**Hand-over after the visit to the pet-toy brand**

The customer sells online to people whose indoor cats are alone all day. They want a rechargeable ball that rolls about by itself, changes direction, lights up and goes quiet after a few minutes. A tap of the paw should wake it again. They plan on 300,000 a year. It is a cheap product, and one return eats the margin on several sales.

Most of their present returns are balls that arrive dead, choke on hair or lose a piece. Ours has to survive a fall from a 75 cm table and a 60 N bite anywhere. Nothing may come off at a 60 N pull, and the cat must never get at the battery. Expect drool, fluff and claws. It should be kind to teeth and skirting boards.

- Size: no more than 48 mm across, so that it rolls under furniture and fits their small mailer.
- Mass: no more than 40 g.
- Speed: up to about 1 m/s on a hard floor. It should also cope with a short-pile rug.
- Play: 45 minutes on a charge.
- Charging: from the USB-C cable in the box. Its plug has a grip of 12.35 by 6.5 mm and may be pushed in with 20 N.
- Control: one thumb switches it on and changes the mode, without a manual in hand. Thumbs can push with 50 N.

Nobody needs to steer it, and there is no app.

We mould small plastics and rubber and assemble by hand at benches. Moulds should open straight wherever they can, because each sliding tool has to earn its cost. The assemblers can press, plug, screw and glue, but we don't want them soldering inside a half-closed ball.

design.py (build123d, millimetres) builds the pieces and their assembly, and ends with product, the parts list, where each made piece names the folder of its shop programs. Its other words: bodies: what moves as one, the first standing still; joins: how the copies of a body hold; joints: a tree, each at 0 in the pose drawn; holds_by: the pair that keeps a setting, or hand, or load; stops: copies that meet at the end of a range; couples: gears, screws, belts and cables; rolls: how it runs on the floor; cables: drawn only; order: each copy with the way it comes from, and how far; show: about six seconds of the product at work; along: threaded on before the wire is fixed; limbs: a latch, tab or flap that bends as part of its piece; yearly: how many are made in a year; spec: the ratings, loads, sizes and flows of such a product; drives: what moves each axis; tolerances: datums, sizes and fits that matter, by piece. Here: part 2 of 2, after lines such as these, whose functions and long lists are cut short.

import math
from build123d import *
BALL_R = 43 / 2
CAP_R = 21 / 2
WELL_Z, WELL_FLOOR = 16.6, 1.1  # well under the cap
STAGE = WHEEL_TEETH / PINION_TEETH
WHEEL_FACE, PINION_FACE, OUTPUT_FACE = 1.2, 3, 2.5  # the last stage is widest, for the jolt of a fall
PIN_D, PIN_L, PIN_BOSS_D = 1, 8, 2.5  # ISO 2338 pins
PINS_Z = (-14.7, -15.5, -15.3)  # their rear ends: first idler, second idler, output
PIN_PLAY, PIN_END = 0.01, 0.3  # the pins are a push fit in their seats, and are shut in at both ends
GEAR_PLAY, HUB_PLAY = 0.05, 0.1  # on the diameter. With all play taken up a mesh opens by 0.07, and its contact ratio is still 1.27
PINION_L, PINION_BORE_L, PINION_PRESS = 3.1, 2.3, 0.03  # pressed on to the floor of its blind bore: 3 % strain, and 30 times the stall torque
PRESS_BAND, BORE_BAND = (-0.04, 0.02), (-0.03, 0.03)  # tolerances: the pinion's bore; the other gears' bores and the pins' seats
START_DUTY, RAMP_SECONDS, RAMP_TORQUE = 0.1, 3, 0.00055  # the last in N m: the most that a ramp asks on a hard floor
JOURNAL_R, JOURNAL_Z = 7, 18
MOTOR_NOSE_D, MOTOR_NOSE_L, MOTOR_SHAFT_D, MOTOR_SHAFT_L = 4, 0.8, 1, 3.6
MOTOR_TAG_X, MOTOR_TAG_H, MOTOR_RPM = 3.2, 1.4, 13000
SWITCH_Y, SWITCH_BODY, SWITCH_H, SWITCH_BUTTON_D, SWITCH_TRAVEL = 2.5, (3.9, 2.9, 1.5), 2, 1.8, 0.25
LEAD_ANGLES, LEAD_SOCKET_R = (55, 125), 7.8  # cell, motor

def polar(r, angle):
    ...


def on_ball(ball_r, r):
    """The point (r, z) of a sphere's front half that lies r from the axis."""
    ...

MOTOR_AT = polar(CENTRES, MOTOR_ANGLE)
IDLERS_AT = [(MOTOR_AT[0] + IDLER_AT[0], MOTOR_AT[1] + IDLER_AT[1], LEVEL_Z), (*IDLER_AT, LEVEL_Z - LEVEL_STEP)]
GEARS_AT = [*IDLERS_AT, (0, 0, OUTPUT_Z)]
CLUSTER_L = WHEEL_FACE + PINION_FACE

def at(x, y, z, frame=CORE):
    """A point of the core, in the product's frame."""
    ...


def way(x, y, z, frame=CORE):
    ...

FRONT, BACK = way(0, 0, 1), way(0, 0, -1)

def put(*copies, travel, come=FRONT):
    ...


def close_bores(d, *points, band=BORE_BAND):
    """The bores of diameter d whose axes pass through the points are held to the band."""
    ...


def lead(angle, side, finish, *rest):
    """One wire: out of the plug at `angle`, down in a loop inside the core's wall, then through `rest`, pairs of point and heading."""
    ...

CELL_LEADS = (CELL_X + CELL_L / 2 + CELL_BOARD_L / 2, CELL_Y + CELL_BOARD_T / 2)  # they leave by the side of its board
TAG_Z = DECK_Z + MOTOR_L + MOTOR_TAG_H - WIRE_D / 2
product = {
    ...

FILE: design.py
    "couples": [
        {"follows": "second idler", "drive": "drive", "ratio": -STAGE, "between": ["Cluster gear-2", "Output gear-1"]},
        {"follows": "first idler", "drive": "second idler", "ratio": -STAGE, "between": ["Cluster gear-1", "Cluster gear-2"]},
        {"follows": "rotor", "drive": "first idler", "ratio": -STAGE, "between": ["Motor pinion-1", "Cluster gear-1"]},
    ],
    # 0.1 mN m running and 0.45 at stall, times 27, at 70 % efficiency. The ball is never started at either: the soft start keeps the core hanging
    "drives": [{"joint": "drive", "by": ["Motor can-1", "Motor shaft-1"], "rated": 0.0019, "peak": 0.0085, "speed": round(6 * MOTOR_RPM / STAGE**3), "brake": False,
                "soft_start": {"by": "PWM ramp of the controller, up and down", "from_duty": START_DUTY, "seconds": RAMP_SECONDS, "newton_metres": RAMP_TORQUE}}],
    "rolls": {"along": [1, 0, 0], "wheels": [["drive", "Skin-1"]], "driven_by": "drive"},  # rebounds and paws give it new headings
    # For charging the cap is lifted, drawn out on its tether and laid back, clear of a 12.35 x 6.5 plug. Its root moves 5 of the tether's 6 mm;
    "limbs": [{"name": "port cover", "of": "Cap-1", "box": [[-CAP_R - 1, -CAP_R - 1, WELL_Z - 0.01], [CAP_R + 1, CAP_R + 1, BALL_R + 1]],
               "at": at(-CAP_R - 0.7, 0, on_ball(BALL_R, CAP_R)[1]), "axis": way(0, -1, 0), "range": [0, 130]}],
    # VBUS: 5 V, 50 mA, from the USB socket J1 to the charger U1, both on the board.
    # VBAT: 3.0 to 4.2 V, 0.1 A on average and 0.25 A at stall, from the protected cell by the red and black leads, socket BT1 and the 0.35 A fuse F1.
    # The cell's leads are too short to reach the motor's socket, so the two plugs can't be swapped.
    # Motor: H-bridge U3 on VBAT, by J2 and the blue and white leads. The controller U2 holds IN1 or IN2 high, ramps it by pulsing the other low,
    # and puts it to sleep on the button, the timer, low voltage and while charging.
    # Button SW1, vibration switch SW2 and the red, green and blue LEDs sit on the board and go straight to U2. No wire crosses the drive joint.
    "cables": [
        lead(LEAD_ANGLES[0], -1, "black pvc", ((9.5, 8.4, 3.6), (0.2, -1, 0)), ((*CELL_LEADS, 3.6), (0, -1, 0))),
        lead(LEAD_ANGLES[0], 1, "red pvc", ((8.8, 8.6, 2.2), (0.3, -1, 0)), ((*CELL_LEADS, 2.2), (0, -1, 0))),
        lead(LEAD_ANGLES[1], 1, "blue pvc", ((-9.2, 8.4, 3.4), (-0.15, -1, 0)), ((-9, 2.6, TAG_Z), (0.25, -1, 0)), ((-6.6, -3.2, TAG_Z), (0.4, -1, 0)),
             ((-MOTOR_TAG_X - 0.15, MOTOR_AT[1], TAG_Z), (1, -0.3, 0))),
        lead(LEAD_ANGLES[1], -1, "white pvc", ((-8.3, 8.8, 3.4), (-0.15, -1, 0)), ((-8.1, 2.8, TAG_Z), (0.25, -1, 0)), ((-5.9, -2, TAG_Z), (0.5, -1, 0)),
             ((-1.5, -5, TAG_Z), (1, -0.3, 0)), ((MOTOR_TAG_X - 0.15, MOTOR_AT[1], TAG_Z), (1, -0.4, 0))),
    ],
    "order": [
        {"group": "core", "steps": [
            {"put": ["Core rear half-1"]},
            put("Gear pin-1", "Gear pin-2", travel=20),
            put("Output gear-1", travel=26),
            put("Cluster gear-2", travel=30),
            put("Cluster gear-1", travel=36),
            put("Gear pin-3", travel=38),
            {"group": "drive", "steps": [{"put": ["Motor carrier-1"]}, put("Motor can-1", "Motor shaft-1", travel=22), put("Motor pinion-1", come=BACK, travel=6)]},
            put("@drive", travel=52),
            put("Ballast-1", travel=82),
            put("Buffer-1", "Buffer-2", travel=86),
            {"group": "cell", "steps": [{"put": ["Cell-1"]}, put("Cell pad-1", come=way(0, -1, 0), travel=5), put("Cell pad-2", travel=5)]},
            put("@cell", travel=72),
            {"group": "board", "steps": [
                {"put": ["Board-1"]},
                put("USB socket-1", travel=10),
                put("Switch body-1", "Switch button-1", travel=10),
                put("Vibration switch-1", "Lead socket-1", "Lead socket-2", come=BACK, travel=10),
            ]},
            put("@board", travel=84),
            *[put(f"Lead plug-{n}", come=way(*polar(1, angle), 0), travel=8) for n, angle in enumerate(LEAD_ANGLES, 1)],
            {"group": "lid", "steps": [{"put": ["Core front half-1"]}, put("Plunger-1", come=BACK, travel=20)]},  # its grease keeps it in until the lid is on
            put("@lid", travel=112),
            put("Core screw-1", "Core screw-2", travel=128),
            put("Thrust washer-1", travel=122),
        ]},
        {"put": ["Rear shell-1"]},
        put("@core", travel=30),
        {"group": "front", "steps": [{"put": ["Front shell-1"]}, put("Cap-1", travel=20)]},  # the loop goes through the window, and is hooked on from the open side
        put("@front", travel=175),
        put("Skin-1", come=BACK, travel=45),  # its mouth is stretched by 46 % over the shell
    ],
    "show": [
        {"move": {"button": SWITCH_TRAVEL}, "seconds": 0.2},
        {"move": {"button": 0}, "light": True, "seconds": 0.3},
        {"move": {"drive": 240}, "seconds": 1.2},
        {"move": {"drive": -200}, "seconds": 1.7},
        {"move": {"drive": 0}, "seconds": 1.1},
        {"move": {"port cover": 125}, "seconds": 1},
        {"move": {"port cover": 0}, "seconds": 0.8},
    ],
    "tolerances": {
        "Motor pinion": close_bores(MOTOR_SHAFT_D - PINION_PRESS, (0, 0, -PINION_BORE_L / 2), band=PRESS_BAND),
        "Cluster gear": close_bores(PIN_D + GEAR_PLAY, (0, 0, -CLUSTER_L / 2)),
        "Output gear": close_bores(PIN_D + GEAR_PLAY, (0, 0, -OUTPUT_FACE)),
        "Core rear half": close_bores(PIN_D + PIN_PLAY, *[(x, y, z + PIN_END) for (x, y, _), z in zip(IDLERS_AT, PINS_Z)]),
        "Motor carrier": close_bores(PIN_D + PIN_PLAY, *[(x, y, z + PIN_L) for (x, y, _), z in zip(GEARS_AT, PINS_Z)]),
    },
    "spec": {
        "size": [2 * BALL_R] * 3,
        "grams": 32,
        "volts": 3.7, "watts": 0.35, "run_hours": 0.75,  # on average; the controller rests the motor between bursts to keep to it
        "loads": [{"on": "Skin-1", "newtons": 60, "way": [0, 0, -1]},  # a cat's bite
                  {"on": "Core front half-1", "newtons": 50, "way": BACK, "at": at(0, 0, JOURNAL_Z)},  # a thumb, hard on the cap
                  {"on": "USB socket-1", "newtons": 20, "way": BACK}],  # the charging plug, pushed in
    },
}
